Our crews pour concrete through the winter and need a transformer substation to heat it, through heating wire or electrodes, and to thaw ground.
It moves from pour to pour, works outdoors and is left running overnight.

1. Rating: 100 kVA continuous, from a three-phase 380 V, 50 Hz site supply with a fault level up to 10 kA.
2. Heating output: three-phase, adjustable from 60 V or less to 85 V or more, in steps of at most 12 V. It gives the full 100 kVA at the highest setting and at least 550 A a phase at every other. The setting may be changed with the heating off, by one person in gloves.
3. Control: heats constantly or holds a set concrete temperature. Output voltage and current can be read.
4. Weather: -40 to +20 °C, rain and snow, IP23.
5. Size ready for work: at most 1150 mm long in the direction of travel, 900 mm wide and 1450 mm high.
6. Mass ready for work: at most 850 kg.
7. Moving: dragged forwards or backwards over frozen ground, and lifted complete by crane.
8. Site cables: one supply cable of 4 x 50 mm2 and one heating cable of 240 mm2 a phase, all 22 to 32 mm outside. The heating cables have M12 lugs.
9. A protected 380 V, 16 A outlet for site tools.
10. Safety: opening the way to the switchgear or to the voltage setting must cut the heating. The output terminals must be behind a lock.
11. Volume: 300 a year. This is a middle-priced product. It must be sturdy, and a site electrician must be able to repair its switchgear with ordinary tools.

# The design

**1. What the currents and the cold demand**

- Supply current is 100,000 / (√3 x 380) = 152 A. At 95 V, full power is 100,000 / (√3 x 95) = 608 A. I size the output path for 650 A, so the lower settings keep a margin over 550 A.
- Losses are estimated at 2.3 kW. They must leave at +20 °C without attention, and the station must also start at -40 °C.
- For the lift I take 7500 N on two eyes.

**2. Oil, and a tank with a finned back**

A dry transformer needs air through its windings, and on a pour that air carries snow and cement dust. Oil keeps both out and needs no fan.

Plain tank walls give 2 x (0.692 + 0.388) x 0.847 = 1.8 m2, which would have to shed about 1.26 kW/m2. I therefore close the rear with a corrugated wall of 13 hollow fins, 185 mm deep. They add 13 x 2 x 0.185 x 0.78 = 3.8 m2. With the walls the total is about 5.6 m2, or 410 W/m2, and five ribs on the front add a little more. Top oil is estimated at 64 K above the air, so 84 °C at worst. A switch trips at 95 °C.

The 151 litres of oil stand 50 mm below the cover. That leaves an air cushion of about 8%, with a two-way valve at 30 kPa.

**3. Where the cabinet hangs**

- On the tank's end it would make the station 692 + 225 = 917 mm wide, over the limit.
- Turning the tank lengthwise as well would cure the width. The row of bushings would then point away from the cabinet, and the farthest would lie 497 mm further off than the nearest.
- I hang the cabinet on the long front side. All six conductors pass through one opening into a hood over the bushings.
- Its floor is 496 mm above ground, so the stiff 240 mm2 cables can bend below their glands.

The tank stands on two angle runners with tips raised at both ends, so it can be dragged either way.

**4. Five voltages from the heating winding**

Tapping the 380 V side would mean switching less current. But 55 V would then need 44 x 95 / 55 = 76 primary turns. At 7.1 mm a turn that is 540 mm, and the coil is 345 mm high, so a second layer would be needed.

I tap the heating winding instead, and both windings stay single-layer:

- Primary: star, 44 turns, 380 / √3 / 44 = 4.99 V a turn.
- Heating winding: delta, with 11, 13, 15, 17 or 19 turns in use, for 55, 65, 75, 85 and 95 V at no load.
- Aluminium strip: 75 mm2 in the primary (2.0 A/mm2) and 165 mm2 in the heating winding (375 / 165 = 2.3 A/mm2).
- Core: 150 cm2 net, hence 4.99 / (4.44 x 50 x 0.015) = 1.5 T.

**5. A tap changer for gloved hands**

Bolted links would mean undoing 375 A joints in frost. An on-load changer is needless, since the heating may be off.

Each heating winding is two halves, and sprung rollers join them by bridging two of six contacts. A crank turns a pinion of 25 teeth, module 1.5. Each 80 degree step moves the laminate slider 18.75 x 1.396 = 26.2 mm, one contact pitch. An index pin holds each step, and one stop pin ends the travel both ways.

Three silvered copper rollers a phase share the 375 A. Each spring gives about 35 N, which is 19 N a contact. Blow-off in an output short circuit is estimated at 11 N, still to be tested.

**6. Switch 152 A, not 650 A**

Breaker and contactor sit on the supply side, where the current is a quarter of the output's. The output runs unswitched through 40 x 10 mm aluminium bars: 650 / 400 = 1.6 A/mm2. Laminated copper links join the bars to the bushings and keep strain off the porcelain. The three output bushings share a stainless plate in the steel cover, so no magnetic ring in the cover surrounds a single output phase.

Full heating plus a full tool load is 152 + 16 = 168 A, which is 8 A over a 160 A breaker. The main breaker is therefore a 200 A one, with its overload release set to 0.85 x 200 = 170 A. That still protects the site's supply cable: with PVC insulation and laid in free air, 50 mm2 carries 153 A at 30 °C, and 153 x 1.12 = 171 A at +20 °C. The leads in the cabinet are 50 mm2 too, and their silicone bears more heat than PVC.

**7. What trips the breaker**

The overload relay, the hood lid's switch, the inner panel's switch and the oil switch lie in series with the breaker's undervoltage release. Any of them opens the breaker. A three-position knob drives the contactor directly or through the concrete temperature relay. That relay hangs outside, where it can be set while the station heats.

**8. Making 300 a year**

This volume doesn't pay for large press tools or castings.

- Tank, cover and cabinet: laser-cut and bent steel, welded. Walls are 4 mm, fins 1.75 mm, the cover 8 mm and cabinet sheet mostly 2 mm.
- Runners, tank feet, yoke beams and cabinet arms: sawn angle and channel.
- Bosses, shaft and contacts: turned.
- Insulation: sawn beech, routed or die-cut pressboard, machined laminate, turned or pressed porcelain.
- Bought: breakers, contactor, relays, meters, standard fasteners, hinges, glands, valve and flexible links.

**9. Order of assembly**

1. Weld the sledge, tank, cover and cabinet. Test the tank for leaks, then coat them all, with threads and earth points masked. Bolt the tank to the sledge.
2. Stand the limbs on the lower yoke and clamp it, lower the coils, and close and clamp the top yoke. Weld the leads.
3. Fit bushings and tap changer to the cover. Lower it onto the core with the tap leads through their comb, and crimp them.
4. Dry the active part and lower it into the tank. Rubber buffers take up its height, so the cover rests only on its gasket stops. Draw down 26 M10 bolts, fill and test.
5. Wire the gear plate on the bench, and shut its ducts before breaker and contactor cover them.
6. Bolt the cabinet to the tank's arms. Fit gear plate, links and bars.
7. Fit the hood, then inner panel, door and lid with their earth bonds. Test earthing, insulation and interlocks.

**10. Check against the brief**

1. Rating: conductors are sized for it. Against the site's 10 kA, the main breaker is rated 36 kA and the small breakers 10 kA. Temperature rise is to be tested.
2. Output: met at no load, 55 to 95 V in 10 V steps, against 60, 85 and 12 V. The path is sized for 650 A. Full power within that needs 89 V under load, so the voltage drop must be worked out. Loaded voltage, and the crank in gloves, are to be tested.
3. Control and meters: partly missed. The probe has only 245 mm of lead outside the cabinet, so it can't reach the concrete; the buyer must say how long it should be. The meters are read with the door open.
4. Weather: IP23 and the cold start are to be tested. The makers' cold limits for breakers, relays and controller must be checked first.
5. Size: met. 1007 of 1150 mm from handle to runner tips, 820 of 900 mm over the plate lugs, 1305 of 1450 mm over the lid hinges.
6. Mass: the design figure is 730 kg with oil, and a tally of the parts comes nearer 765 kg. Both are under 850 kg; to be weighed.
7. Moving: runner tips rise 104 mm at both ends. An eye's net section sees 3750 / (30 x 8) = 16 MPa. That leaves out hoisting shock, slanted slings and the cover's bending, which are still to be calculated. The drag and the complete lift are to be tested.
8. Cables: partly missed. The M40 glands suit 22 to 32 mm and the output joints are M12, but a 240 mm2 lug is 38 mm wide and a gland's bore 32 mm. The heating cables' lugs must be crimped on after the cables have passed their glands. They come with lugs, so the output gland plate must be split, and grip the cables in split seals instead of glands.
9. Outlet: fitted, but its full 16 A beside the heating isn't shown. Full heating leaves it 170 - 152 = 18 A, but the 650 A that the overload relay allows on the highest tap leaves only 170 - 163 = 7 A. The two settings must be matched. Its 16 A breaker also trips at 30 mA.
10. Safety: partly missed. The two switches cut the heating, but the padlock, which the site supplies, guards the output terminals only while the door is shut.
11. Volume and price: the processes suit 300 a year; not costed, so the price is still to be worked out. The switchgear is screwed on from the front or sits on rails, so ordinary tools serve. Sturdiness is to be tested with the drag.

Trade-offs, all of which stay open:

- The main breaker is set only 1 A below what the site's supply cable carries at +20 °C, so that cable must lie uncoiled and in the open. The buyer must confirm that it can.
- The overload relay is set to 650 A on every tap. On the highest that allows 107 kVA, so the cooling must be proved by calculation for that load, or the relay set lower.
- The door has no switch, and must be opened to read the meters. The bar ends are bare behind it, and live while the station heats. So are the links at the bars' tops, which a hand can reach through the 45 mm gap over the inner panel. The panel must take a lock and reach down over the bar ends, a ledge must close the gap between its foot and the cabinet's front, and the gap over it must be shut too, so that its switch cuts the heating before any of them can be touched.
- The control circuit and the shielded supply terminals stay live with the main breaker off. A plate must warn of this.
- The sledge bolts span open channels and may only be tightened to 8 N m. They need spacer tubes.
- The door has no stay. Forced past 145 degrees, its flange bends. It needs one.
- The lifting eyes are under the hood, so its lid must be open for a lift. Whether that suits the crews is a question to the buyer.

To be done next, as the model that follows lacks these changes:

1. Work out and draw the longer panel with its lock and ledge, and shut the gap over it. The panel must still swing clear of the door's earth bond, and the cabinet's bolts must still go in past the ledge. Release waits for this.
2. Draw the split plate, with seals that grip any cable of 22 to 32 mm, and test it for pull and rain. Release waits for this too.
3. Before release, also draw the probe's longer lead, the spacer tubes, the door's stay and the warning plate.

design.py (build123d, millimetres) builds the pieces and their assembly, and ends with product, the parts list, where each made piece names the folder of its shop programs. Its other words: bodies: what moves as one, the first standing still; joins: how the copies of a body hold; joints: a tree, each at 0 in the pose drawn; stops: copies that meet at the end of a range; couples: gears, screws, belts and cables; followers: pushed along until they touch; springs: their two ends; order: each copy with the way it comes from, and how far; show: about six seconds of the product at work; yearly: how many are made in a year; spec: the ratings, loads, sizes and flows of such a product; harnesses: wires and cables with their ends, holds and runs, cut to length; fills: oil, gas, sand, potting or vacuum in a vessel, not drawn. Part 1 of 7:

FILE: design.py
"""Concrete heating substation, 100 kVA: an oil-filled transformer and its switch cabinet on a sledge.

x runs along the door, y from the door to the rear, z up; the origin is on the floor under the middle of the tank.
"""

from math import acos, asin, atan2, cos, degrees, hypot, pi, radians, sin, sqrt, tan

from build123d import *


# Rating
SUPPLY_VOLTS, SUPPLY_AMPS, HERTZ, OUTPUT_AMPS = 380, 152, 50, 650
RATED_VA, TOP_VOLTS = 100000, 95
FULL_SCALE = {"ammeter": 750, "voltmeter": 100}

# Sledge
SLEDGE_X = 355  # outer face of a runner
RUNNER, RUNNER_T = 60, 5
RUNNER_FRONT, RUNNER_REAR = -512, 282
TIP_L, TIP_ANGLE = 147, 45
BRIDGE, BRIDGE_T, BRIDGE_R = 50, 5, 12  # an angle that is bent round the corners is welded from web and rim
BRIDGE_TOP = 140
BRIDGE_GAUGE = 32  # outer face to bolt
FOOT_X, FOOT_Y = 260, 245  # bolt centres
FOOT_W, FOOT_H, FOOT_T = 65, 40, 5
FOOT_L = 2 * (FOOT_Y + BRIDGE_GAUGE)

# Tank
TANK_X, TANK_Y = 346, 194  # outer faces
WALL_T, WALL_R = 4, 8
SEAM_X = 37.5  # the halves of the wall meet between two ribs
BASE_W, BASE_D, BASE_T = 720, 430, 6
BASE_Z = BRIDGE_TOP + FOOT_H
TANK_Z = BASE_Z + BASE_T
COVER_W, COVER_D, COVER_T, COVER_R = 772, 464, 8, 6
COVER_Z = 1035
WALL_TOP = COVER_Z - 2  # keeps the gasket out of the tank, and stays clear of the cover
COVER_TOP = COVER_Z + COVER_T
GASKET_T, GASKET_SEAT = 6, 5  # free and squeezed
GASKET_STOP_D = 16  # a ring on each bolt limits the squeeze
FLANGE_T = 8
WELD_GAP, SLOT_PLAY = 0.2, 2.5  # each way: round a plate that is welded in, and along a slot
FLANGE_Z = COVER_Z - GASKET_SEAT - FLANGE_T
BOLT_X, BOLT_Y = 370, 215
BOLTS_LONG, BOLTS_SHORT = 9, 6
RIB_W, RIB_T, RIB_H, RIB_Z = 50, 4, 780, 210
RIB_PITCH, RIBS = 75, 5
FINS, FIN_PITCH, FIN_DEPTH, FIN_GAP, FIN_T = 13, 40, 185, 6, 1.75  # the rear wall is corrugated, and the oil sinks through its hollow fins
FIN_WALL_W, FIN_WALL_H, FIN_WALL_Z, FIN_RIM, FIN_LAP = 540, 790, 205, 5, 8  # it laps a window in the tank's wall; the fins carry the pressure right up to the seams
FIN_SPAN = (FINS - 1) * FIN_PITCH + FIN_GAP + 2 * FIN_T
FIN_TIE_W, FIN_TIE_T, FIN_TIE_PITCH = 20, 3, 650  # two flats stay the fins' tips
HOLDER_W, HOLDER_H, HOLDER_T, HOLDER_Z = 64, 68, 8, 906
DRAIN_D, DRAIN_L, DRAIN_Y, DRAIN_Z = 24, 34, 125, 240
DRAIN_THREAD, DRAIN_THREAD_L, FINE_PITCH = 16, 16, 1.5
EARTH_D, EARTH_L, EARTH_Y = 24, 16, -160
EARTH_THREAD_L = 13.5
ARM, POST, ANGLE_T = 40, 32, 4
ARM_X, ARM_L, ARM_MITRE = 338, 312, 30
POST_L = 84
PORT_D, PORT_H, PORT_THREAD = 44, 18, 30
PORTS = {"filler": (296, -15), "valve": (265, 105), "level": (-296, 35)}
VENT_H, VENT_D, VENT_REACH = 45, 10, 45  # the valve's spigot
VENT_Z = COVER_TOP + PORT_H + 2 + VENT_H
HOSE_D, HOSE_GRIP, HOSE_RUN, HOSE_DROP, HOSE_R = 15, 20, 115, 100, 45  # leads what the valve lets out through the hood, away from the bushings
EYE_W, EYE_H, EYE_HOLE, EYE_X = 60, 65, 30, 225
HANGER_BOSS_D, HANGER_BOSS_H, HANGER_THREAD_L = 24, 26, 22
LOCATOR_D, LOCATOR_H, LOCATOR_TIP, LOCATOR_Y = 20, 36, 10, 150
WELL_X, WELL_Y, WELL_D, WELL_L, WELL_HEAD_D, WELL_BORE = -125, -10, 18, 98, 30, 9  # reaches into the top oil
WELL_THREAD, WELL_THREAD_L, WELL_FLOOR = 16, 12, 4

# Core and clamps
PACKETS = [(140, 52), (120, 90), (94, 116), (60, 137)]  # strip width and stack depth inside a circle of 150: 150 cm2 net, 1.5 T
YOKE_H, STACK = PACKETS[0][0], PACKETS[-1][1]
LIMB_PITCH, WINDOW_H = 222, 395
LIMBS = (-LIMB_PITCH, 0, LIMB_PITCH)
BEARER_W, BEARER_L, BEARER_H, BEARER_SEAT, BEARER_SEAT_D = 60, 372, 18, 6, 30
BUFFER_W, BUFFER_T, BUFFER_SEAT, BUFFER_Y = 40, 12, 10, 60  # free and squeezed: rubber takes up the active part's height, so the cover lies on its stops alone
BEARER_Z = TANK_Z + BUFFER_SEAT
LOW_YOKE_Z = BEARER_Z + BEARER_H + YOKE_H / 2
TOP_YOKE_Z = LOW_YOKE_Z + YOKE_H + WINDOW_H
CORE_Z = (LOW_YOKE_Z + TOP_YOKE_Z) / 2
CORE_TOP = TOP_YOKE_Z + YOKE_H / 2
LINER_L, LINER_H, LINER_T = 540, 120, 2
BEAM_L, BEAM_W, BEAM_T = 660, 58, 5
BEAM_Y = STACK / 2 + LINER_T
CLAMP_X, ROD_Y = 305, 100
CLAMP_STUD_L, TIE_ROD_L, HANGER_L = 190, 445, 165
SPACER_D, SPACER_WALL = 20, 3
TIE_X = LIMB_PITCH / 2
STRAP_IN, STRAP_OUT, STRAP_L, STRAP_T = 40, 20, 240, 10
CORE_EARTH_X, CORE_EARTH_W, CORE_EARTH_T = 200, 20, 0.5
CORE_EARTH_END, CORE_EARTH_TAIL, CORE_EARTH_R = 12, 60, 1
CORE_EARTH_Y = PACKETS[0][1] / 2  # its tail lies between the two widest packets of the top yoke

# Coils and leads
COIL_H = 345
FORMER_ID, PRIMARY_ID, PRIMARY_OD = 152, 156, 180
HEATING_ID, HEATING_OD = 192.2, 217
PRIMARY_TURNS, HEATING_TURNS = 44, (11, 13, 15, 17, 19)  # 4.99 V a turn: 55, 65, 75, 85 and 95 V
PRIMARY_STRIP, PRIMARY_STRANDS = (7.1, 5.3), 2  # one layer, so that it starts at the foot and ends at the head
HEATING_STRIP, HEATING_STRANDS = (7.5, 5.5), 4
BREAK_T = 8  # a heating winding is two halves, which only the tap changer joins
HALF_H, HALF_TURNS = (COIL_H - BREAK_T) / 2, HEATING_TURNS[-1] / 2
TURN_PITCH = HALF_H / (HALF_TURNS + 1)
BARRIER_W, BARRIER_H, BARRIER_T = 2 * ROD_Y - 13, WINDOW_H - 0.5, 4
STICK_T, STICK_W, STICKS = 6, 8, 8
WEDGE_D = 9
RING_T = 8  # each winding has its own end rings, which leave the oil duct between them open
BLOCK_W, BLOCK_D = 60, 38
BLOCK_H = (WINDOW_H - COIL_H) / 2 - RING_T
LEAD_T = 8
PRIMARY_END_X, PRIMARY_END_Y, PRIMARY_END_W, PRIMARY_END_H = 48, 65, 11, 19  # the strips are bent out along the axis
PRIMARY_TAIL_W, PRIMARY_TAIL_Y = 10, 182
STAR_W, STAR_T = 20, 5
TAIL_W, TAIL_H, TAIL_Y = 12, 15, 176  # the four strips of a heating winding's end turn are bent out to the front
TAIL_RISE = COIL_H / 2 - 8
LOOP_W, LOOP_END = 22, 12  # a tap is a loop of all four strips, drawn out to the rear while winding, and ends so far beyond its lead
LINK_W, LINK_T = 40, 6
SHORT_LINK_Y, RISER_Y, LONG_LINK_Y = -141, -150, -167  # rear faces
RISER_W, RISER_R, RISER_KNEES, FLAG_END = 50, 12, (35, 195), 25
CLEAT_H, CLEAT_CAP_T = 30, 10
CLEAT_SEAT_Y = LEAD_T + CLEAT_CAP_T - RISER_Y
CLEAT_FROM, CLEAT_TO = -275, 285
CLEAT_STUDS, CLEAT_STUD_L, STUD_HOLE = (-160, 0, 200), 110, 8.2
COMB_L, COMB_STUDS, COMB_HOLE = 580, (-100, 100), 19
TAP_LEAD_Y, TAP_JOG = 152, (125, 45)  # the outer phases' leads are cranked between these depths under the comb
TAP_BARREL, TAP_STUB_L, CRIMP_BORE, CRIMP_L = 20, 45, 15.5, 24
PRIMARY_BARREL, PRIMARY_STUB_L, PRIMARY_BORE, PRIMARY_CRIMP_L = 14, 36, 10, 20
PRIMARY_CROSSING = -80  # the left phase's lead crosses the cleat between two studs

# Bushings to EN 50386, 1 kV 630 A and 1 kV 250 A
BUSHING_Y = -115
OUTPUT_X, INPUT_X = (-243, -129, -15), (110, 182, 254)
OUTPUT_SPAN = OUTPUT_X[2] - OUTPUT_X[0]
INSERT_W, INSERT_R = 84, 20  # the output bushings share a non-magnetic plate
OUTPUT = {"stem": 20, "hole": 45, "d": 70, "h": 60, "length": 228, "under": 95, "threads": (58, 66), "seat": 12, "washers": (4, 5), "at": OUTPUT_X}
INPUT = {"stem": 12, "hole": 28, "d": 50, "h": 50, "length": 165, "under": 70, "threads": (32, 36), "seat": 6, "washers": (2.5, 2.5), "at": INPUT_X}
CONTACT_FLATS = 46  # the 650 A conductors lie between a wide tinned nut and a washer of that size
BIMETAL_WASHER = (21, 48, 2)  # copper side to the nut, aluminium side to the riser's brushed flag
RISER_SEAT = BIMETAL_WASHER[2]
NECK_L, NECK_PLAY, SEAL_RECESS, LOWER_H = 20, 2, 3, 30
CAP_T, CAP_INSET, CAP_WALL, CAP_SKIRT, CAP_PLAY = 4, 4, 2, 5, 0.5

# Off-circuit tap changer: a rack slides three stacks of sprung rollers, each bridging two of six contacts
TAP_X, TAP_Y = 55, 42
TAP_STEP, TAP_CONTACTS = 80, 6
TAP_SWING = (len(HEATING_TURNS) - 1) * TAP_STEP / 2
GEAR_MODULE, PINION_TEETH, PRESSURE_ANGLE, BACKLASH, RACK_GAPS = 1.5, 25, 20, 0.15, 27
PINION_R, TOOTH_PITCH = GEAR_MODULE * PINION_TEETH / 2, pi * GEAR_MODULE
PINION_H, PINION_FACE, PINION_HUB_D, PINION_BORE = 33, 19, 30, 16
PHASE_X, CONTACT_PITCH, SLIDER_TRAVEL = (-200, 0, 200), PINION_R * radians(TAP_STEP), PINION_R * radians(TAP_SWING)
CONTACT_ROW = [(k - (TAP_CONTACTS - 1) / 2) * CONTACT_PITCH for k in range(TAP_CONTACTS)]
CONTACT_D, CONTACT_H, CONTACT_TAIL = 20, 80, 25  # the lead is crimped in its foot, so no thread carries current
CONTACT_THREAD, CONTACT_SHANK, CONTACT_LEAD_IN = 8, 8, 2
ROLLER_D, ROLLER_H, ROLLERS = 48, 11.5, 3  # three a phase, each on a spring of its own: 125 A and 19 N a contact, against 11 N of blow-off at 15 kA peak
ROLLER_Y = TAP_LEAD_Y - sqrt(((CONTACT_D + ROLLER_D) / 2) ** 2 - (CONTACT_PITCH / 2) ** 2)
DECK_L, DECK_FRONT, DECK_REAR, DECK_T, DECK_CORNER, DECK_PLAY = 564, 22, 170, 10, 36, 0.1
SLIDER_L, SLIDER_H, SLIDER_PLAY = 480, 35, 0.1
PILLAR_D, PILLAR_H, PILLAR_BORE, PILLAR_SPIGOT_D, PILLAR_SPIGOT_L, DECK_STUD_L = 24, SLIDER_H + 0.5, 14, 18, 8, 145
RACK_Y = TAP_Y + PINION_R
SLIDER_FRONT, SLIDER_REAR = RACK_Y - GEAR_MODULE, TAP_LEAD_Y - PILLAR_D / 2 - SLIDER_PLAY
PILLARS = [(s * x, y) for x, y in ((180, SLIDER_FRONT - SLIDER_PLAY - PILLAR_D / 2), (100, TAP_LEAD_Y)) for s in (1, -1)]  # they guide the slider
LOWER_DECK_Z = CORE_TOP + 14
SLIDER_Z = LOWER_DECK_Z + DECK_T
UPPER_DECK_Z, PINION_Z = SLIDER_Z + PILLAR_H, SLIDER_Z + 1
PINION_PIN_Z = PINION_Z + (PINION_FACE + PINION_H) / 2
POCKET_Y, POCKET_W, POCKET_CORNER, SPRING_SEAT_Y = 90, ROLLER_D + 1.5, 6.5, 71.5  # the rollers find their own seat between two contacts
PUSHER_HEAD_D, PUSHER_HEAD_T, PUSHER_D, PUSHER_L = 10, 3, 4.6, 16
SPRING_D, SPRING_WIRE, SPRING_FREE, SPRING_COILS = 7, 1, 32.5, 14
SPRING_L, SPRING_BORE = ROLLER_Y - ROLLER_D / 2 - PUSHER_HEAD_T - SPRING_SEAT_Y, SPRING_D + 0.5
SLEEVE_D, SLEEVE_BORE, SLEEVE_Z, SPIGOT_D = 50, 20, COVER_Z - 10, 30  # the spigot centres the dial
SHAFT_D, SHAFT_END_D, SHAFT_Z, SHAFT_END_L = SLEEVE_BORE - 0.05, PINION_BORE - 0.05, LOWER_DECK_Z - 3, 65
O_RING_Z, GROOVE_D, GROOVE_W = (1045, 1060), 16, 3.4  # for O-rings 16 x 2.5
DIAL_D, DIAL_T, DIAL_Z, INDEX_R = 160, 6, 1065, 55
LEVER_W, LEVER_H, LEVER_L, SIGHT_HOLE = 30, 20, 112, 12
INDEX_THREAD, INDEX_HOLE, TICK = 12, 6.6, 3
LEVER_Z = DIAL_Z + DIAL_T + 1
PIN_D = 5
EDGE = 1  # chamfer of turned ends
STOP_R = (LEVER_W + PIN_D) / 2 / sin(radians(TAP_SWING))  # one pin stops the lever at both ends

# Cabinet
SHEET, SHEET_R = 2, 2
THICK_SHEET = 3
CAB_X, CAB_FRONT, CAB_BACK, CAB_Z, CAB_TOP = 370, -520, -295, 496, 1300
CAB_D, CAB_H, CAB_MID = CAB_BACK - CAB_FRONT, CAB_TOP - CAB_Z, (CAB_Z + CAB_TOP) / 2
CAB_BOLTS = [(s * 316, y) for s in (1, -1) for y in (-470, -340)]
LIP = 15
OPENING_W, OPENING_H, RIM_W = 652, 690, 14.5
GLAND_Y = -416
INLET_GLAND, SMALL_GLAND = 215, 70
GLAND_H, GLAND_BORE = 46, 32
GLAND_SLOT, GLAND_PLATE, GLAND_PLATE_BOLTS = 66, (310, 104), (280, 84)  # the output glands share a non-magnetic plate
PASSAGE_W, PASSAGE_H, PASSAGE_Z = 570, 92, 1154  # all six conductors share one opening to the hood
SIDE_LAMP_Y, SIDE_LAMP_Z = -417, 1204
EARTH_STUD_Y, EARTH_STUD_Z = (-430, -390), 615
BOND_X, BOND_Z = -350, 560
PIGTAIL_X, PIGTAIL_Y, PIGTAIL_Z, PIGTAIL_R, PIGTAIL_PITCH, PIGTAIL_TURNS = -359, -226, 300, 14, 29, 5  # the tank's bond is wound to a coil
WALL_BOND_Y, WALL_BOND_Z, PANEL_BOND_X, PANEL_BOND_Z = -450, 760, -185, 1115
COVER_BOND, BACK_BOND = (48, -150), (-25, 1075)  # the gasket would insulate the cover, so it has a bond of its own
DOOR_BOND_FROM, DOOR_BOND_TO = (215, 1262), (275, 1215)  # over the opening, and on the door: greased hinges are no earth, so door and lid have flexible bonds
LID_BOND_FROM, LID_BOND_TO, STUD_FLANGE_T = (50, 1260), (-130, 50), 2  # on the cabinet's back, and under the lid
SOCKET_X, SOCKET_Z, SOCKET_W, SOCKET_D, SOCKET_H = 318, 512, 76, 64, 90
CONTROLLER_X, CONTROLLER_Z = -345, 860  # its face: it hangs on the cabinet's back, and is read and set from the left while the station heats
CONTROLLER_W, CONTROLLER_D, CONTROLLER_H, MODE_DROP, MODE_SWING = 100, 60, 160, 50, 45
PROBE_X, PROBE_Z, PROBE_D, PROBE_TAIL = 170, 525, 8, 30  # stowed on the cabinet's back
BOSS_D, SCREW_BOSS_D, BOSS_H = 16, 20, 13

# Door
DOOR_W, DOOR_H, DOOR_D, DOOR_Y = 668, 706, 19, -540
DOOR_HINGE_D, DOOR_HINGE_L, DOOR_HINGE_Z = 14, 64, (705, 1130)
FRAME_LEAF, DOOR_LEAF, LEAF_T = 16, 11, 2  # from the hinge's axis
DOOR_AXIS = (DOOR_W / 2 + DOOR_HINGE_D / 2, CAB_FRONT - DOOR_HINGE_D / 2)
DOOR_SWING = 144.7
SEAL_W, SEAL_T = 10, 8
WINDOW_X, WINDOW_Z, WINDOW_W, WINDOW_HIGH, WINDOW_SCREWS = -60, 1111, 95, 57, 114
PANE_W, PANE_H, PANE_T = 132, 75, 3
HANDLE_X, HANDLE_Z, HANDLE_D = -298, 905, 10
HANDLE_OUT, HANDLE_IN, HANDLE_DROP, HANDLE_R = 76, 39, 137, 20
BUSH_D, BUSH_L, COLLAR_T = 18, 21.5, 2
BUSH_BORE, COLLAR_BORE = HANDLE_D + 0.3, HANDLE_D + 0.1
TONGUE_SEAT = CAB_FRONT + SHEET - DOOR_Y
TONGUE_W, TONGUE_L, TONGUE_FLATS = 24, 52, 8
RAMP_W, RAMP_ANGLE = 8, 18  # draws the door onto its seal
TAB_H, TAB_L, TAB_DROP, TAB_ROOT, PADLOCK_HOLE, PADLOCK_OUT = 25, 52, 123, 12, 9, 35

# Inner panel
PANEL_W, PANEL_H, PANEL_Y, PANEL_Z = 620, 564, -480, 914
PANEL_LIP = 20
HINGE_D, HINGE_L, PANEL_HINGE_Z = 12, 60, (759, 1069)
PANEL_AXIS = (-PANEL_W / 2 - HINGE_D / 2, PANEL_Y + SHEET + SHEET_R)
PANEL_SWING = 90
PANEL_STOP_Z, PANEL_STOP_NOSE, PANEL_STOP_TAIL = PANEL_H / 2 - 8, 55, 20  # two ribs of the left wall meet the open panel beside its flanges
STRIP_H, STRIP_Z = 400, 902
HINGE_STRIP_W, LATCH_STRIP_W, LATCH_STRIP_D = 56, 72, 40
KNOB_X, KNOB_Z, KNOB_STUD_L = 282, 895, 35
KNOB_BUSH_L, KNOB_BUSH_BORE, PANEL_TONGUE_L, SWITCH_TAB_H = 13.5, 8.3, 36, 36  # the bush leaves 0.7 for a wave washer
TONGUE_TAIL, KNOB_STOP_D, KNOB_STOP_L = 20, 6, 26  # one pin stops the tail when shut and the tongue when open
STRIKER_L, INTERLOCK_Z = 20, 720
INSTRUMENT_X, METER_Z, SELECTOR_Z = (-105, 18), 988, 850
METER, METER_FRONT, METER_BARREL, METER_STUDS = 80, 25, 60, 64
NEEDLE_DROP, NEEDLE_L, NEEDLE_SWING, METER_DIVISIONS = 22, 48, 72, 10  # the pivot lies so far under the meter's middle
SELECTOR, SELECTOR_SCREWS = 64, 48
LAMP_X, LAMP_Z, LAMP_HOLE = -25, 1103, 22.4

# Switchgear behind the panel
PLATE_W, PLATE_H, PLATE_X, PLATE_Z = 594, 542, 14, 829
PLATE_Y = CAB_BACK - SHEET - BOSS_H - THICK_SHEET  # front face
PLATE_BOLTS = [(x, z) for x in (-186, 275) for z in (665, 1075)]
BAR_W, BAR_T, BAR_END_Z, BAR_HOLES = 40, 10, 586, (20, 60)  # bar end 40 to DIN 43673
STANDOFF_H, STANDOFF_Z, CT_Z = 40, (700, 1020), 830
CRANK, CRANK_Z, CRANK_ANGLE = 40, 730, 30  # a bar's end is cranked forward, so that its lug stands over the gland
BAR_TOP, LAP_Z, FLEX_R = 1090, 1070, 25  # a laminated link joins it to the bushing, and keeps strain off the porcelain
OUTLET_PALM, OUTLET_PALM_T, OUTLET_REACH, OUTLET_BARREL = 38, 5, 72, 26  # tube lug 240 mm2
CT_TERMINAL_X, CT_TERMINAL_Y = 28, 40  # in front of the bar, where a screwdriver reaches them
TAKE_OFF_T, TAKE_OFF_REACH, TAKE_OFF_H, TAKE_OFF_BARREL = 1.7, 10, 12, 4.8  # the socket's feeds are screwed to the pole links
VOLTS_Z, BAR_FUSE_D, BAR_FUSE_H, BAR_FUSE_FOOT, BAR_FUSE_OUTLET = 815, 14, 40, 5, 32  # each voltmeter lead is fused on its bar
BAR_FUSE_TURN = -45  # its lead passes under the current transformer's
BAR_Y = PLATE_Y - STANDOFF_H - BAR_T  # front face
OUTLET_Y = BAR_Y - CRANK
BREAKER_X, BREAKER_Z, BREAKER_Y = 180, 821, -390
BREAKER_W, BREAKER_H, BREAKER_D, BREAKER_SCREWS = 105, 161, 86, 110
NOSE_W, NOSE_H, NOSE_D, TOGGLE_THROW = 76, 92, 14, 20
POLE_PITCH, POLE_Z, POLE_H = 35, 70, 30
POLE_X = [BREAKER_X + k * POLE_PITCH for k in (-1, 0, 1)]
POLE_Y = BREAKER_Y - POLE_H
SADDLE_W, SADDLE_H, SADDLE_FOOT, SADDLE_SCREWS = 100, 130, 28, (132, 90)
CONTACTOR_Z, CONTACTOR_W, CONTACTOR_D, CONTACTOR_SCREWS = 1015, 120, 150, (106, 138)
POLE_LINK_W, POLE_LINK_T = 20, 5
SHIELD_T, SHIELD_HOLE, SHIELD_SLIT, SHIELD_BACK = 2, 13.5, 11.7, 70  # shields shut in the breaker's supply side and the contactor's top
INLET_X, INLET_Z, INLET_PITCH, INLET_SCREWS = 192, 597, 40, 180
INLET_STUDS = [INLET_X + (k - 1.5) * INLET_PITCH for k in range(4)]
BOARD_W, BOARD_H, BOARD_T = 238, 78, 6
INLET_W, INLET_H, INLET_T, INLET_SEAT, INLET_STUD_L = 200, 64, 16, 19, 25
LUG_T, LUG_REACH, LUG_BARREL = 2.6, 38, 12.4
LUG_BORE = 0.8  # of a tube lug's barrel
SITE_KNEE, SITE_REACH, SITE_ANGLE = 14, 30, 45  # the supply's lugs are angled toward its gland
GUARD_LOW, GUARD_HIGH, GUARD_H = 39, 45, 50  # the inlet's clear cover, below and above the studs
LUG_CRIMP_L, BOND_BARREL, PIGTAIL_BARREL = 13, 9, 8
RING_LUG_T, RING_LUG_REACH, FLEX_D, FLEX_BARREL = 1, 21, 4.8, 6.4
RAIL_X, RAIL_L, SHORT_RAIL_L, RAIL_SLOT_PITCH = 56, 105, 70, 25
RAILS = {"relay": (RAIL_X, 1065), "breakers": (RAIL_X, 910), "X1": (RAIL_X, 680)}  # a finger fits between a clamp and its duct
SHORT_RAILS = {"X2": (-72, 680), "X3": (276, 935)}
MODULE, MODULE_H, TERMINAL_W, TERMINAL_H, RELAY_PITCH = 17.8, 85, 6.2, 48, 8
STRIPS = {  # the terminals, circuit by circuit from the left; each clamp takes one wire
    "X1": (("VA", "VB", "VC"), ("C1", "C2", "C3"), ("N1", "N2", "N3"), ("PE1", "PE2")),
    "X2": (("RA", "RB", "PE3"), ("IA", "IB", "IC")),
    "X3": (("N4", "N5"), ("K1", "K2"), ("T1", "T2", "T3", "T4")),
}
JUMPERS = {"Triple jumper": (("C1", "C2", "C3"), ("N1", "N2", "N3"), ("RA", "RB", "PE3")), "Double jumper": (("N4", "N5"), ("K1", "K2"))}
PRONG_D, PRONG_L, TERMINAL_TOP = 3, 12, 49.5  # a jumper is plugged into the terminals' fronts
PARTITION_T, END_STOP_W = 2, 8  # a partition parts the terminals of two circuits
RELAY_ROW = ("in A", "in B", "in C", "out A", "out B", "out C", "line", "trip")
BREAKER_ROW = ("test", "socket A", "socket B", "socket C", "control")  # a module each
WIRE, WIRE_DEPTH, WIRE_ENTRY = 2.5, 22, 6  # a wire enters a rail device so far from the plate, and so deep
COIL_TERMINAL_Z, RELEASE_TERMINAL_Z, RELEASE_DEPTH = (10, 20), (-1, 9), 20  # on the right of contactor and breaker
SELECTOR_SIDE, SELECTOR_ROW, SELECTOR_DECKS = 28, 14.5, (30, 43, 56)  # a selector's terminals
METER_TERMINAL_X, METER_SEAT, METER_RING_T, METER_STUD_END = 15, 38, 1, 47  # studs M5
LAMP_TERMINAL_X, LAMP_BAY = 6, 33
CHAMBER_D, CHAMBER_L, CHAMBER_PITCH = 26, 35, 5.5  # socket and temperature relay are wired through their backs
SWITCH_FOOT, SWITCH_ENTRY, SWITCH_CHAMBER, SWITCH_GLAND_H = 55, 15, 35, 20  # a limit switch has a gland M16 in its foot
OIL_SWITCH_H = 40  # over its moulded boot

# Ducts and clips of the control wiring
DUCT, DUCT_T, DUCT_LIP, SLOT_W, SLOT_PITCH, SLOT_FOOT = 30, 1.5, 25.6, 4.5, 10, 6
BRANCH_Z, SPINE_X, CROSS_Z, SIDE_DUCT_X = 985, -75, 740, 295  # middle lines: each duct opens into the next
BRANCH_END, CROSS_END, SIDE_DUCT_END = 100, -270, 815
TRUNK_DEPTH, LANE, TURN_ROOM = 13, 4, 22  # the trunk lies on a duct's floor; a wire turns so far from its clamp
BREAKOUTS = {"Branch": (-10, 30), "Cross": (-260, -40, -10, 130, 260)}  # where wires leave the trunk
CLIP_T, CLIP_BASE = 1.5, 24
MOUNT_W, MOUNT_H, MOUNT_T, MOUNT_REACH = 14, 6, 2, 14  # a tie mount has its screw beside the bundle
BAND_W, BAND_T, BAND_R, BAND_END, LINING_W, LINING_T = 12, 0.8, 1.5, 6, 14.4, 1.5
# A P-clip's bore, the reach of its screw, which leaves room for a socket, and the straight run and the arc of its rubber
P_CLIPS = {"Lead clip": (6, 18, 4, 275), "Cable clip": (7, 18.5, 4.4, 278), "Bundle clip": (10, 20, 5.3, 285), "Loom clip": (15, 22.5, 6.8, 293)}
WIRING_STUD_L, WELD_FLANGE_D, WELD_FLANGE_T, RAISE = 12, 9, 1, 20  # a raised holder stands on a spacer, which gives its bundle room to bend
POWER_D, LOOM_D, FEEDS_D, PROBE_LEAD_D, LEAD_D = 11.6, 13, 10, 7, 5.6
LOOM_X, LOOM_Z, HINGE_CLIP_Z, PANEL_LOOM_Z = -288, 630, (700, 1000), 1055  # the panel's loom twists between two clips beside the hinge
HINGE_CLIP_LEAN = 10  # so that its slack bows along the panel, and not onto it
LOOM_TIES, PANEL_TIES, DROP_TIES = (-5, -120, -240), (-225, -95), (1000, 935)
LOOM_BRACKET_L, LOOM_BRACKET_H, LOOM_BRACKET_FOOT, LOOM_BRACKET_STUDS = 88, 50, 34, (21, 26)
PROBE_TIES, PROBE_RUN_Z, PROBE_RISE_X, PROBE_RISE_Z = (10, -130, -270), 570, -338, 680  # the probe's lead keeps apart from all others
PAIR_TIE, PAIR_SLOPE, PAIR_X, PAIR_END_Z = (205, 1227), 45, 297, 1045  # the cables from the hood slant down over the panel
RELIEF, SHORT_RELIEF, LONG_RELIEF = 70, 45, 95  # from where a lead enters a unit or a grommet to its last hold
FEED_TIE_Z, SOCKET_CLIP_Z, SWITCH_CLIP_X, CORNER_CLIP_X = 803, 605, 340, 280
CHEEK_CLIPS, CHEEK_Z, CHEEK_SLOPE = (-220, -85, 50), 1224, 22
REAR_CLIPS, REAR_RUN_Z = (133, -5, -85), 1062  # under the sweep of the tap crank
POWER_CLEAT_L, POWER_CLEAT_H, POWER_CLEAT_T, POWER_CLEAT_PITCH, POWER_CLEAT_BORE, POWER_CLEAT_GRIP = 150, 25, 20, 55, 12, 0.25
LEDGE_L, WELD_SCREW_L, POWER_ARCH_Z = 85, 65, 1162
TRIM_L, TRIM_T, TRIM_H = 550, 2, 10

# Hood
HOOD_X, HOOD_REAR, HOOD_SLOPE, HOOD_FLANGE = 325, 180, 15, 28
HOOD_BOLTS = [(s * 309, z) for s in (1, -1) for z in (1130, 1220)]
BRACKET_Y, BRACKET_L, BRACKET_GAUGE = -180, 50, 18  # the hood stays the cabinet: a bracket leads each cheek's pull into the cover
HOOD_STUDS = [(s * x, y) for x, y in ((150, 164), (HOOD_X - SHEET - BRACKET_GAUGE, BRACKET_Y)) for s in (1, -1)]
HOOD_STUD_HOLE = 11  # clears a stud's welded collar
LID_Y, LID_Z, LID_L, LID_HINGE_X, LID_SWING = CAB_BACK + HINGE_D / 2, 1299, 497, 200, 196.2  # hinged at its high edge, it folds over onto the roof
LID_SEAL_T, LID_SEAL_Z = 6, LID_Z - HINGE_D / 2 + SHEET - SEAL_W  # the lid's high edge presses 2 into it, so that rain runs off and not onto the bars
HINGE_PLAY, E_CLIP_GROOVE, E_CLIP_T = 1, 5, 0.7
SILL_D = 67
GRIP_D, GRIP_W, GRIP_OUT, GRIP_R = 8, 120, 45, 16  # a bow on the lid's rear lip
SIGHT_X, SIGHT_Z = -250, 1112  # a window in the rear wall shows the oil level in service
LOCK_Y, LOCK_D, LOCK_FLATS, LOCK_L, LOCK_PLUG = 430, 19, 16, 20, 13  # a cam lock in the lid
CAM_L, CAM_W, CAM_T, CAM_PLAY = 45, 16, 2, 0.2
KEEPER_W, KEEPER_L, KEEPER_PLAY = 30, 24, 1  # over the cam
SWITCH_AXIS, SWITCH_REACH, SWITCH_SCREWS, PLUNGER_R = 12.5, 17, 20, 4  # limit switch, pressed in by 4 of its 6
PAD_L, PAD_W, PAD_T = 32, 20, 6  # gives a limit switch's screws their thread

# Fasteners, by thread
FLATS = {4: 7, 5: 8, 6: 10, 8: 13, 10: 16, 12: 18, 20: 30}
HEAD_H = {6: 4, 8: 5.3, 10: 6.4, 12: 7.5}
PAN_HEAD = {4: (8, 3.1), 5: (9.5, 3.7), 6: (12, 4.6)}
NUT_H = {4: 3.2, 5: 4.7, 6: 5.2, 8: 6.8, 10: 8.4, 12: 10.8, 20: 18}
THIN_NUT_H = {12: 6, 20: 10}
LOCK_NUT_H = {5: 6.2, 6: 7, 8: 9.2, 10: 11.4, 12: 14.4}
CLINCH = {4: (5.4, 7.9, 2), 5: (6.4, 8.7, 2), 6: (8.7, 11, 4)}  # shank, body and height
WASHER = {6: (6.4, 12, 1.6), 8: (8.4, 16, 1.6), 10: (10.5, 20, 2), 12: (13, 24, 2.5), 20: (21, 37, 3)}
WASHER_T = {m: size[2] for m, size in WASHER.items()}
SPRING_WASHER = {8: (8.8, 14.8, 2), 10: (10.9, 18.1, 2.2), 12: (13.1, 21.1, 2.5)}
WASHERS_T = {m: size[2] + WASHER_T[m] for m, size in SPRING_WASHER.items()}  # plain and spring washer, on every joint that carries the supply
WIDE_WASHER, CONICAL_WASHER = (13, 37, 3), {12: (13, 29, 3), 20: (21, 45, 5)}  # ISO 7093 and DIN 6796, drawn flat, on every joint that carries the output
WIDE_T, CONICAL_T = WIDE_WASHER[2], CONICAL_WASHER[12][2]
CLEAR = {4: 4.5, 5: 5.5, 6: 6.6, 8: 9, 10: 11, 12: 13.5, 20: 21}
COARSE = {4: 0.7, 5: 0.8, 6: 1, 8: 1.25, 10: 1.5, 12: 1.75, 20: 2.5}

UP = (Align.CENTER, Align.CENTER, Align.MIN)
DOWN = (Align.CENTER, Align.CENTER, Align.MAX)
SIDES = (1, -1)
# Each turns a piece's z to that side of the machine
FRONT, BACK, RIGHT, LEFT, UNDER = Rot(90, 0, 0), Rot(-90, 0, 0), Rot(0, 90, 0), Rot(0, -90, 0), Rot(180, 0, 0)
HALF_TURN = Rot(0, 0, 180)
ABOVE, BELOW, BEFORE, BEHIND, RIGHT_SIDE, LEFT_SIDE = [0, 0, 1], [0, 0, -1], [0, -1, 0], [0, 1, 0], [1, 0, 0], [-1, 0, 0]


def polar(radius, angle):
    return radius * cos(radians(angle)), radius * sin(radians(angle))


def corners(width, height, x=0, y=0):
    return [(x + a * width / 2, y + b * height / 2) for a in SIDES for b in SIDES]


def row_of(names, pitch, middle=0):
    """Where each of a row of terminals lies."""
    return {name: middle + (k - (len(names) - 1) / 2) * pitch for k, name in enumerate(names)}


def tap_drill(m, pitch=None):
    return round(m - (pitch or COARSE[m]) + 0.01, 1)


def hood_top(y):
    """Height of the lid's underside."""
    return LID_Z - (HINGE_D / 2 + SHEET) / cos(radians(HOOD_SLOPE)) - (y - LID_Y) * tan(radians(HOOD_SLOPE))


def upper_seat(kind):
    """Height at which the outer conductor lies on a bushing."""
    return COVER_TOP + 2 * GASKET_SEAT + kind["h"] - SEAL_RECESS + CAP_T + THIN_NUT_H[kind["stem"]] + kind["seat"]


def lower_seat(kind):
    """Height at which the inner conductor lies under a bushing."""
    return COVER_Z - LINER_T - LOWER_H - WASHER_T[kind["stem"]] - kind["seat"]


def duct_holes(length):
    gaps = 1 + int(length // 300)
    return [DUCT + k * (length - 2 * DUCT) / gaps for k in range(gaps + 1)]


def fixing(holder, on, at, normal, along, raised=False):
    """A tie mount or clip on a face of a piece; the bundle runs along its y, and the screw stands toward its x.
    On the gear plate and the breaker's saddle it is screwed into a clinch nut; elsewhere it stands on a weld stud, which leaves the outside whole."""
    foot = Plane(at, x_dir=Vector(along).cross(Vector(normal)), z_dir=normal).location
    reach, studded = P_CLIPS[holder][1] if holder in P_CLIPS else MOUNT_REACH, on not in ("Mounting plate", "Breaker saddle")
    return {"holder": holder, "on": on, "studded": studded, "raised": raised, "foot": foot, "screw": foot * Pos(reach, 0), "rise": WELD_FLANGE_T * studded + RAISE * raised}


COVER_BOLTS = [(BOLT_X * (2 * i / (BOLTS_LONG - 1) - 1), BOLT_Y * (2 * j / (BOLTS_SHORT - 1) - 1))
               for i in range(BOLTS_LONG) for j in range(BOLTS_SHORT) if i in (0, BOLTS_LONG - 1) or j in (0, BOLTS_SHORT - 1)]
CONTACTS = [(phase + x, TAP_LEAD_Y) for phase in PHASE_X for x in CONTACT_ROW]
# Neighbouring contacts serve opposite halves of a winding, each two turns further from its middle
TAP_HEIGHTS = [s * (BREAK_T / 2 + (turns + 0.5) * TURN_PITCH) for turns in range(0, TAP_CONTACTS, 2) for s in SIDES]
ROLLER_SEATS = [(x, (k + 0.5) * ROLLER_H) for x in PHASE_X for k in range(ROLLERS)]
COMB_HOLES = [(x, y - BEAM_Y - BEAM_T) for x, y in CONTACTS]
SHAFT_L = LEVER_Z + LEVER_H - SHAFT_Z
LID_SWITCH_Y = HOOD_REAR - SHEET - PAD_T
LID_SWITCH_X, LID_SWITCH_Z = 225, hood_top(LID_SWITCH_Y - SWITCH_AXIS) - PLUNGER_R / cos(radians(HOOD_SLOPE)) + PLUNGER_R - SWITCH_REACH
LATCH_STRIP_X = CAB_X - SHEET - LATCH_STRIP_W
INTERLOCK_X = LATCH_STRIP_X - PAD_T
INTERLOCK_Y = PANEL_Y + SHEET + STRIKER_L + SWITCH_REACH
SOCKET_ENTRY, GROMMET_HOLE = (SOCKET_X + 8, SOCKET_Z + 28), 20
HOOD_ENTRY = (150, 1268)  # the interlock's cables rise behind the panel to a grommet under the roof
CONTROLLER_ENTRY, PROBE_ENTRY = (CONTROLLER_X + 30, CONTROLLER_Z - 30), (CONTROLLER_X + 16, CONTROLLER_Z + 35)  # mains and probe enter apart
CONTROLLER_SCREWS = [(CONTROLLER_X + 40, CONTROLLER_Z + s * 65) for s in SIDES]
GROMMETS = [SOCKET_ENTRY, HOOD_ENTRY, CONTROLLER_ENTRY, PROBE_ENTRY]
SOCKET_SCREWS = [(SOCKET_X + s * 24, SOCKET_Z + 41 + s * 29) for s in SIDES]  # on a diagonal, both clear of the gear plate
# Each duct's start, turn and length, and where its side is opened for the next: from, and toward which side
DUCTS = {
    "Branch": ((SPINE_X + DUCT / 2, BRANCH_Z), 0, BRANCH_END - SPINE_X - DUCT / 2, None),
    "Spine": ((SPINE_X, CROSS_Z + DUCT / 2), 90, BRANCH_Z - CROSS_Z, (BRANCH_Z - CROSS_Z - DUCT, -1)),
    "Cross": ((CROSS_END, CROSS_Z), 0, SIDE_DUCT_X - DUCT / 2 - CROSS_END, (SPINE_X - DUCT / 2 - CROSS_END, 1)),
    "Side": ((SIDE_DUCT_X, CROSS_Z - DUCT / 2), 90, SIDE_DUCT_END - CROSS_Z + DUCT / 2, (0, 1)),
}
DUCT_SCREWS = [(x + u, z + v) for (x, z), turn, length, _ in DUCTS.values() for along in duct_holes(length) for u, v in [polar(along, turn)]]
RAIL_FIXINGS = [(x + s * reach, z) for rails, reach in ((RAILS, RAIL_SLOT_PITCH), (SHORT_RAILS, RAIL_SLOT_PITCH / 2)) for x, z in rails.values() for s in SIDES]
INLET_FIXINGS = [(INLET_X + s * INLET_SCREWS / 2, INLET_Z) for s in SIDES]
GEAR_FIXINGS = corners(*SADDLE_SCREWS, BREAKER_X, BREAKER_Z) + corners(*CONTACTOR_SCREWS, BREAKER_X, CONTACTOR_Z) + INLET_FIXINGS
WALL_Y, PANEL_BACK, DROP_X = CAB_BACK - SHEET, PANEL_Y + SHEET, sum(INSTRUMENT_X) / 2
LOOM_AXIS = WELD_FLANGE_T + BAND_T + LINING_T + P_CLIPS["Loom clip"][0] / 2
LOOM_Y = PANEL_BACK + RAISE + LOOM_AXIS
SADDLE_TIE = (BREAKER_X - SADDLE_W / 2, PLATE_Y - 35, BREAKER_Z + 21)
POWER_CLEAT_BOLTS = [s * POWER_CLEAT_PITCH / 2 for s in SIDES]
POWER_CLEAT_SEATS = [(k * POWER_CLEAT_PITCH, POWER_CLEAT_GRIP) for k in (-1, 0, 1)]

# Nylon ties hold the wiring in the cabinet, and rubber-lined steel clips where it is pulled, and over the hot tank
FIXINGS = {
    **{f"loom tie {k}": fixing("Tie mount", "Mounting plate", (x, PLATE_Y, LOOM_Z), BEFORE, LEFT_SIDE if k > 1 else RIGHT_SIDE) for k, x in enumerate(LOOM_TIES, 1)},
    **{f"probe tie {k}": fixing("Tie mount", "Mounting plate", (x, PLATE_Y, PROBE_RUN_Z), BEFORE, LEFT_SIDE) for k, x in enumerate(PROBE_TIES, 1)},
    "feed tie": fixing("Tie mount", "Mounting plate", (RAIL_X + 2 * MODULE, PLATE_Y, FEED_TIE_Z), BEFORE, BELOW),
    "hood tie 3": fixing("Tie mount", "Mounting plate", (PAIR_X, PLATE_Y, PAIR_END_Z), BEFORE, BELOW),
    "saddle tie": fixing("Tie mount", "Breaker saddle", SADDLE_TIE, LEFT_SIDE, ABOVE),
    "probe tie 4": fixing("Tie mount", "Cabinet back", (PROBE_RISE_X, WALL_Y, PROBE_RISE_Z), BEFORE, ABOVE),
    "hood tie 1": fixing("Tie mount", "Cabinet back", (PAIR_TIE[0], WALL_Y, PAIR_TIE[1]), BEFORE, Vector(-1, 0).rotate(Axis.Y, PAIR_SLOPE), True),
    "hood tie 2": fixing("Tie mount", "Cabinet back", (PAIR_X, WALL_Y, PASSAGE_Z), BEFORE, ABOVE, True),
    "probe clip": fixing("Cable clip", "Cabinet back", (PROBE_RISE_X, WALL_Y, PROBE_ENTRY[1] - RELIEF), BEFORE, BELOW, True),
    "relay clip": fixing("Cable clip", "Cabinet back", (CONTROLLER_ENTRY[0], WALL_Y, CONTROLLER_ENTRY[1] - SHORT_RELIEF), BEFORE, BELOW, True),
    "socket clip": fixing("Bundle clip", "Cabinet back", (SOCKET_ENTRY[0], WALL_Y, SOCKET_CLIP_Z), BEFORE, ABOVE, True),
    "switch clip": fixing("Lead clip", "Cabinet back", (SWITCH_CLIP_X, WALL_Y, INTERLOCK_Z + RELIEF), BEFORE, BELOW, True),
    "hood clip 1": fixing("Bundle clip", "Cabinet back", (HOOD_ENTRY[0] + RELIEF, CAB_BACK, HOOD_ENTRY[1] - 8), BEHIND, LEFT_SIDE, True),
    "lamp tie": fixing("Tie mount", "Cabinet shell", (CAB_X - SHEET, SIDE_LAMP_Y + 25, SIDE_LAMP_Z - LONG_RELIEF), LEFT_SIDE, ABOVE),
    "hinge clip 1": fixing("Loom clip", "Loom bracket", (LOOM_X, LOOM_Y + LOOM_AXIS, HINGE_CLIP_Z[0]), BEFORE, Vector(BELOW).rotate(Axis.Y, HINGE_CLIP_LEAN)),
    "hinge clip 2": fixing("Loom clip", "Inner panel", (LOOM_X, PANEL_BACK, HINGE_CLIP_Z[1]), BEHIND, Vector(BELOW).rotate(Axis.Y, -HINGE_CLIP_LEAN), True),
    **{f"panel tie {k}": fixing("Tie mount", "Inner panel", (x, PANEL_BACK, PANEL_LOOM_Z), BEHIND, RIGHT_SIDE) for k, x in enumerate(PANEL_TIES, 1)},
    **{f"drop tie {k}": fixing("Tie mount", "Inner panel", (DROP_X, PANEL_BACK, z), BEHIND, BELOW) for k, z in enumerate(DROP_TIES, 1)},
    **{f"hood clip {k}": fixing("Bundle clip", "Hood", (HOOD_X - SHEET, y, CHEEK_Z - (y - CHEEK_CLIPS[0]) * tan(radians(CHEEK_SLOPE))), LEFT_SIDE, (0, *polar(1, -CHEEK_SLOPE)))
       for k, y in enumerate(CHEEK_CLIPS, 2)},
    "hood clip 5": fixing("Bundle clip", "Hood", (CORNER_CLIP_X, HOOD_REAR - SHEET, REAR_RUN_Z), BEFORE, LEFT_SIDE),
    **{f"oil clip {k}": fixing("Lead clip", "Hood", (x, HOOD_REAR - SHEET, REAR_RUN_Z), BEFORE, LEFT_SIDE) for k, x in enumerate(REAR_CLIPS, 1)},
    "oil clip 4": fixing("Lead clip", "Tank cover", (WELL_X, WELL_Y + LONG_RELIEF, COVER_TOP), ABOVE, BEFORE, True),
}
SCREWED = [name for name, point in FIXINGS.items() if not point["studded"]]
STUDDED = [name for name in FIXINGS if name not in SCREWED]
RAISED = [name for name in STUDDED if FIXINGS[name]["raised"]]
FIXING_PARTS = {  # where each piece is used
    "Mount nut": SCREWED, "Wiring stud": STUDDED, "Clip spacer": RAISED,
    **{holder + part: [name for name, point in FIXINGS.items() if point["holder"] == holder]
       for holder in ("Tie mount", *P_CLIPS) for part in (("", " lining") if holder in P_CLIPS else ("",))},
    "Mount screw": SCREWED + RAISED, "Wiring nut": [name for name in STUDDED if name not in RAISED],
}


# Sketches and features that many pieces share

def outline(*points):
    with BuildSketch(mode=Mode.PRIVATE) as sketch:
        Polygon(*points, align=None)
    return sketch.sketch


def flatted(d, flats):
    """A circle with two flats that face y."""
    with BuildSketch(mode=Mode.PRIVATE) as sketch:
        Circle(d / 2)
        Rectangle(d, flats, mode=Mode.INTERSECT)
    return sketch.sketch


def mirrored(*half):
    """A section that is symmetric about y, from its right half."""
    return outline(*half, *[(-x, y) for x, y in half[::-1]])


def beside(points, distance):
    """The polyline that runs at this distance to the left of another."""
    points = [Vector(p) for p in points]
    normals = [(b - a).normalized().rotate(Axis.Z, 90) for a, b in zip(points, points[1:])]
    pairs = zip([normals[0], *normals], [*normals, normals[-1]])
    return [tuple(p + (m + n) * (distance / (1 + m.dot(n))))[:2] for p, (m, n) in zip(points, pairs)]


def bent(points, thickness=SHEET, radius=SHEET_R):
    """Section of a bent sheet: the points trace one face, and the metal lies to their left."""
    other = beside(points, thickness)
    with BuildSketch(mode=Mode.PRIVATE) as sketch:
        Polygon(*points, *other[::-1], align=None)
        for k in range(1, len(points) - 1):
            turns_left = (Vector(points[k]) - Vector(points[k - 1])).cross(Vector(points[k + 1]) - Vector(points[k])).Z > 0
            for corner, outer in ((points[k], turns_left), (other[k], not turns_left)):
                fillet(sketch.vertices().sort_by_distance((*corner, 0))[0], radius + thickness * outer)
    return sketch.sketch


def angle_section(leg, wall, hand=1):
    """Equal angle with its heel at the origin, one leg along +y and the other along x to the side of hand."""
    return outline((0, 0), (hand * leg, 0), (hand * leg, wall), (hand * wall, wall), (hand * wall, leg), (0, leg))


def channel_section(width, depth, wall):
    """Channel with its back along x and its flanges toward +y."""
    x = width / 2
    return outline((-x, 0), (x, 0), (x, depth), (x - wall, depth), (x - wall, wall), (wall - x, wall), (wall - x, depth), (-x, depth))


def block(x0, x1, y0, y1, z0, z1, mode=Mode.ADD):
    with Locations(((x0 + x1) / 2, (y0 + y1) / 2, (z0 + z1) / 2)):
        Box(abs(x1 - x0), abs(y1 - y0), abs(z1 - z0), mode=mode)


def pegs(d, start, end, at=((0, 0),), axis="Z", mode=Mode.ADD):
    """Cylinders from start to end along an axis; at gives the other two coordinates in the order x, y, z."""
    mid = (start + end) / 2
    with Locations([{"X": Pos(mid, u, v) * RIGHT, "Y": Pos(u, mid, v) * BACK, "Z": Pos(u, v, mid)}[axis] for u, v in at]):
        Cylinder(d / 2, abs(end - start), mode=mode)


def holes(d, start, end, at=((0, 0),), axis="Z"):
    pegs(d, start, end, at, axis, Mode.SUBTRACT)


def slots(d, z0, z1, at):
    """Slots along y, which take up a weldment's tolerance."""
    with BuildSketch(Plane.XY.offset(z0), mode=Mode.PRIVATE) as sketch:
        with Locations(at):
            SlotCenterToCenter(2 * SLOT_PLAY, d, 90)
    extrude(sketch.sketch, z1 - z0, mode=Mode.SUBTRACT)


def slab(width, depth, z0, z1, radius, at=(0, 0), mode=Mode.ADD):
    """A plate with round corners."""
    with BuildSketch(Plane((*at, z0)), mode=Mode.PRIVATE) as sketch:
        RectangleRounded(width, depth, radius)
    extrude(sketch.sketch, z1 - z0, mode=mode)


def turned(*profile):
    """Revolves a profile of (radius, z) about z."""
    revolve(Plane.XZ * outline(*profile), Axis.Z)


def hexagon(flats, z0, z1):
    """A hexagon with both faces chamfered."""
    r, edge = flats / 2, 0.15 * (z1 - z0)
    with BuildPart(mode=Mode.PRIVATE) as part:
        turned((0, z0), (r - 0.1, z0), (1.16 * r, z0 + edge), (1.16 * r, z1 - edge), (r - 0.1, z1), (0, z1))
        with BuildSketch(Plane.XY.offset(z0)):
            RegularPolygon(r, 6, major_radius=False)
        extrude(amount=z1 - z0, mode=Mode.INTERSECT)
    add(part.part)


def tray(width, height, depth):
    """A sheet with its face at z = 0 and four flanges folded down, which meet edge to edge beyond the corner reliefs."""
    x, y, fold = width / 2, height / 2, SHEET + SHEET_R
    extrude(Plane.XZ * bent([(x, -depth), (x, 0), (-x, 0), (-x, -depth)]), y - fold, both=True)
    extrude(Plane.YZ * bent([(y, -depth), (y, 0), (-y, 0), (-y, -depth)]), x - fold, both=True)
    for s in SIDES:
        block(s * x, s * (x - SHEET), SHEET + 0.2 - y, y - SHEET - 0.2, -depth, -fold)
        block(SHEET + 0.2 - x, x - SHEET - 0.2, s * y, s * (y - SHEET), -depth, -fold)


def ring(outer, inner, height):
    with BuildPart() as part:
        pegs(outer, 0, height)
        holes(inner, 0, height)
    return part.part


def tapped_boss(d, length, m, depth):
    """Its foot is welded down and shuts the hole; the thread is cut from the top."""
    with BuildPart() as part:
        add(ring(d, tap_drill(m), length))
        holes(m, length - depth, length)
    return part.part


def rod(d, length):
    with BuildPart() as part:
        pegs(d, 0, length)
    return part.part


def bar(length, width, height):
    with BuildPart() as part:
        Box(length, width, height, align=UP)
    return part.part


# Sledge

def make_runner():
    half = (RUNNER_REAR - RUNNER_FRONT) / 2
    with BuildPart() as part:
        extrude(Plane.XZ * angle_section(RUNNER, RUNNER_T, -1), half, both=True)
        for s in SIDES:
            along, up = polar(1, TIP_ANGLE / 2)
            split(bisect_by=Plane((0, s * half, 0), z_dir=(0, s * along, up)), keep=Keep.BOTTOM)
    return part.part


def make_runner_tip():
    with BuildPart() as part:
        extrude(Plane.XZ * angle_section(RUNNER, RUNNER_T, -1), TIP_L, dir=(0, 1, 0))
        split(bisect_by=Plane((0, 0, 0), z_dir=(0, *polar(1, -TIP_ANGLE / 2))))
    return part.part


def make_mirrored_runner_tip():
    with BuildPart() as part:
        mirror(make_runner_tip(), Plane.YZ)
    return part.part


def make_bridge():
    """The web of a cross member, in one piece with both legs. Origin: middle of the top edge."""
    x, drop = SLEDGE_X - RUNNER_T, BRIDGE_TOP - RUNNER_T
    with BuildPart() as part:
        with BuildSketch() as sketch:
            add(mirrored((x, 0), (x, -drop), (x - BRIDGE, -drop), (x - BRIDGE, -BRIDGE)))
            fillet(sketch.vertices().group_by(Axis.Y)[-1], BRIDGE_R + BRIDGE_T)
            fillet(sketch.vertices().group_by(Axis.Y)[1], BRIDGE_T)
        extrude(amount=BRIDGE_T)
    return part.part


def make_bridge_rim():
    """The flange that runs up one leg, across the top and down the other. Origin: middle of the top edge, at the web."""
    x, drop = SLEDGE_X - RUNNER_T, BRIDGE_TOP - RUNNER_T
    with BuildPart() as part:
        extrude(Plane.XZ * bent([(x, -drop), (x, 0), (-x, 0), (-x, -drop)], BRIDGE_T, BRIDGE_R), BRIDGE - BRIDGE_T, dir=(0, 1, 0))
        holes(CLEAR[12], -BRIDGE_T, 0, [(s * FOOT_X, BRIDGE_GAUGE - BRIDGE_T) for s in SIDES])
    return part.part


# Tank

def make_tank_foot():
    with BuildPart() as part:
        extrude(Plane.XZ * channel_section(FOOT_W, FOOT_H, FOOT_T), FOOT_L / 2, both=True)
        holes(CLEAR[12], 0, FOOT_T, [(0, s * FOOT_Y) for s in SIDES])
    return part.part


def make_tank_floor():
    with BuildPart() as part:
        slab(BASE_W, BASE_D, 0, BASE_T, 3)
    return part.part


def make_locating_pin():
    """Stands on the tank's floor and enters a bearer as the active part is lowered."""
    with BuildPart() as part:
        turned((0, 0), (LOCATOR_D / 2, 0), (LOCATOR_D / 2, LOCATOR_H - LOCATOR_TIP), (LOCATOR_TIP / 2, LOCATOR_H), (0, LOCATOR_H))
    return part.part


def wall_half(rear):
    """One end, with half of each long side; the side toward rear has its share of the window behind the fins."""
    x, foot = FIN_WALL_W / 2 - FIN_LAP, FIN_WALL_Z - TANK_Z
    extrude(bent([(SEAM_X, -TANK_Y), (TANK_X, -TANK_Y), (TANK_X, TANK_Y), (-SEAM_X, TANK_Y)], WALL_T, WALL_R), WALL_TOP - TANK_Z)
    block(-x, x, 0, rear * TANK_Y, foot + FIN_LAP, foot + FIN_WALL_H - FIN_LAP, Mode.SUBTRACT)


def make_tank_wall():
    """The right half of the wall."""
    with BuildPart() as part:
        wall_half(1)
    return part.part
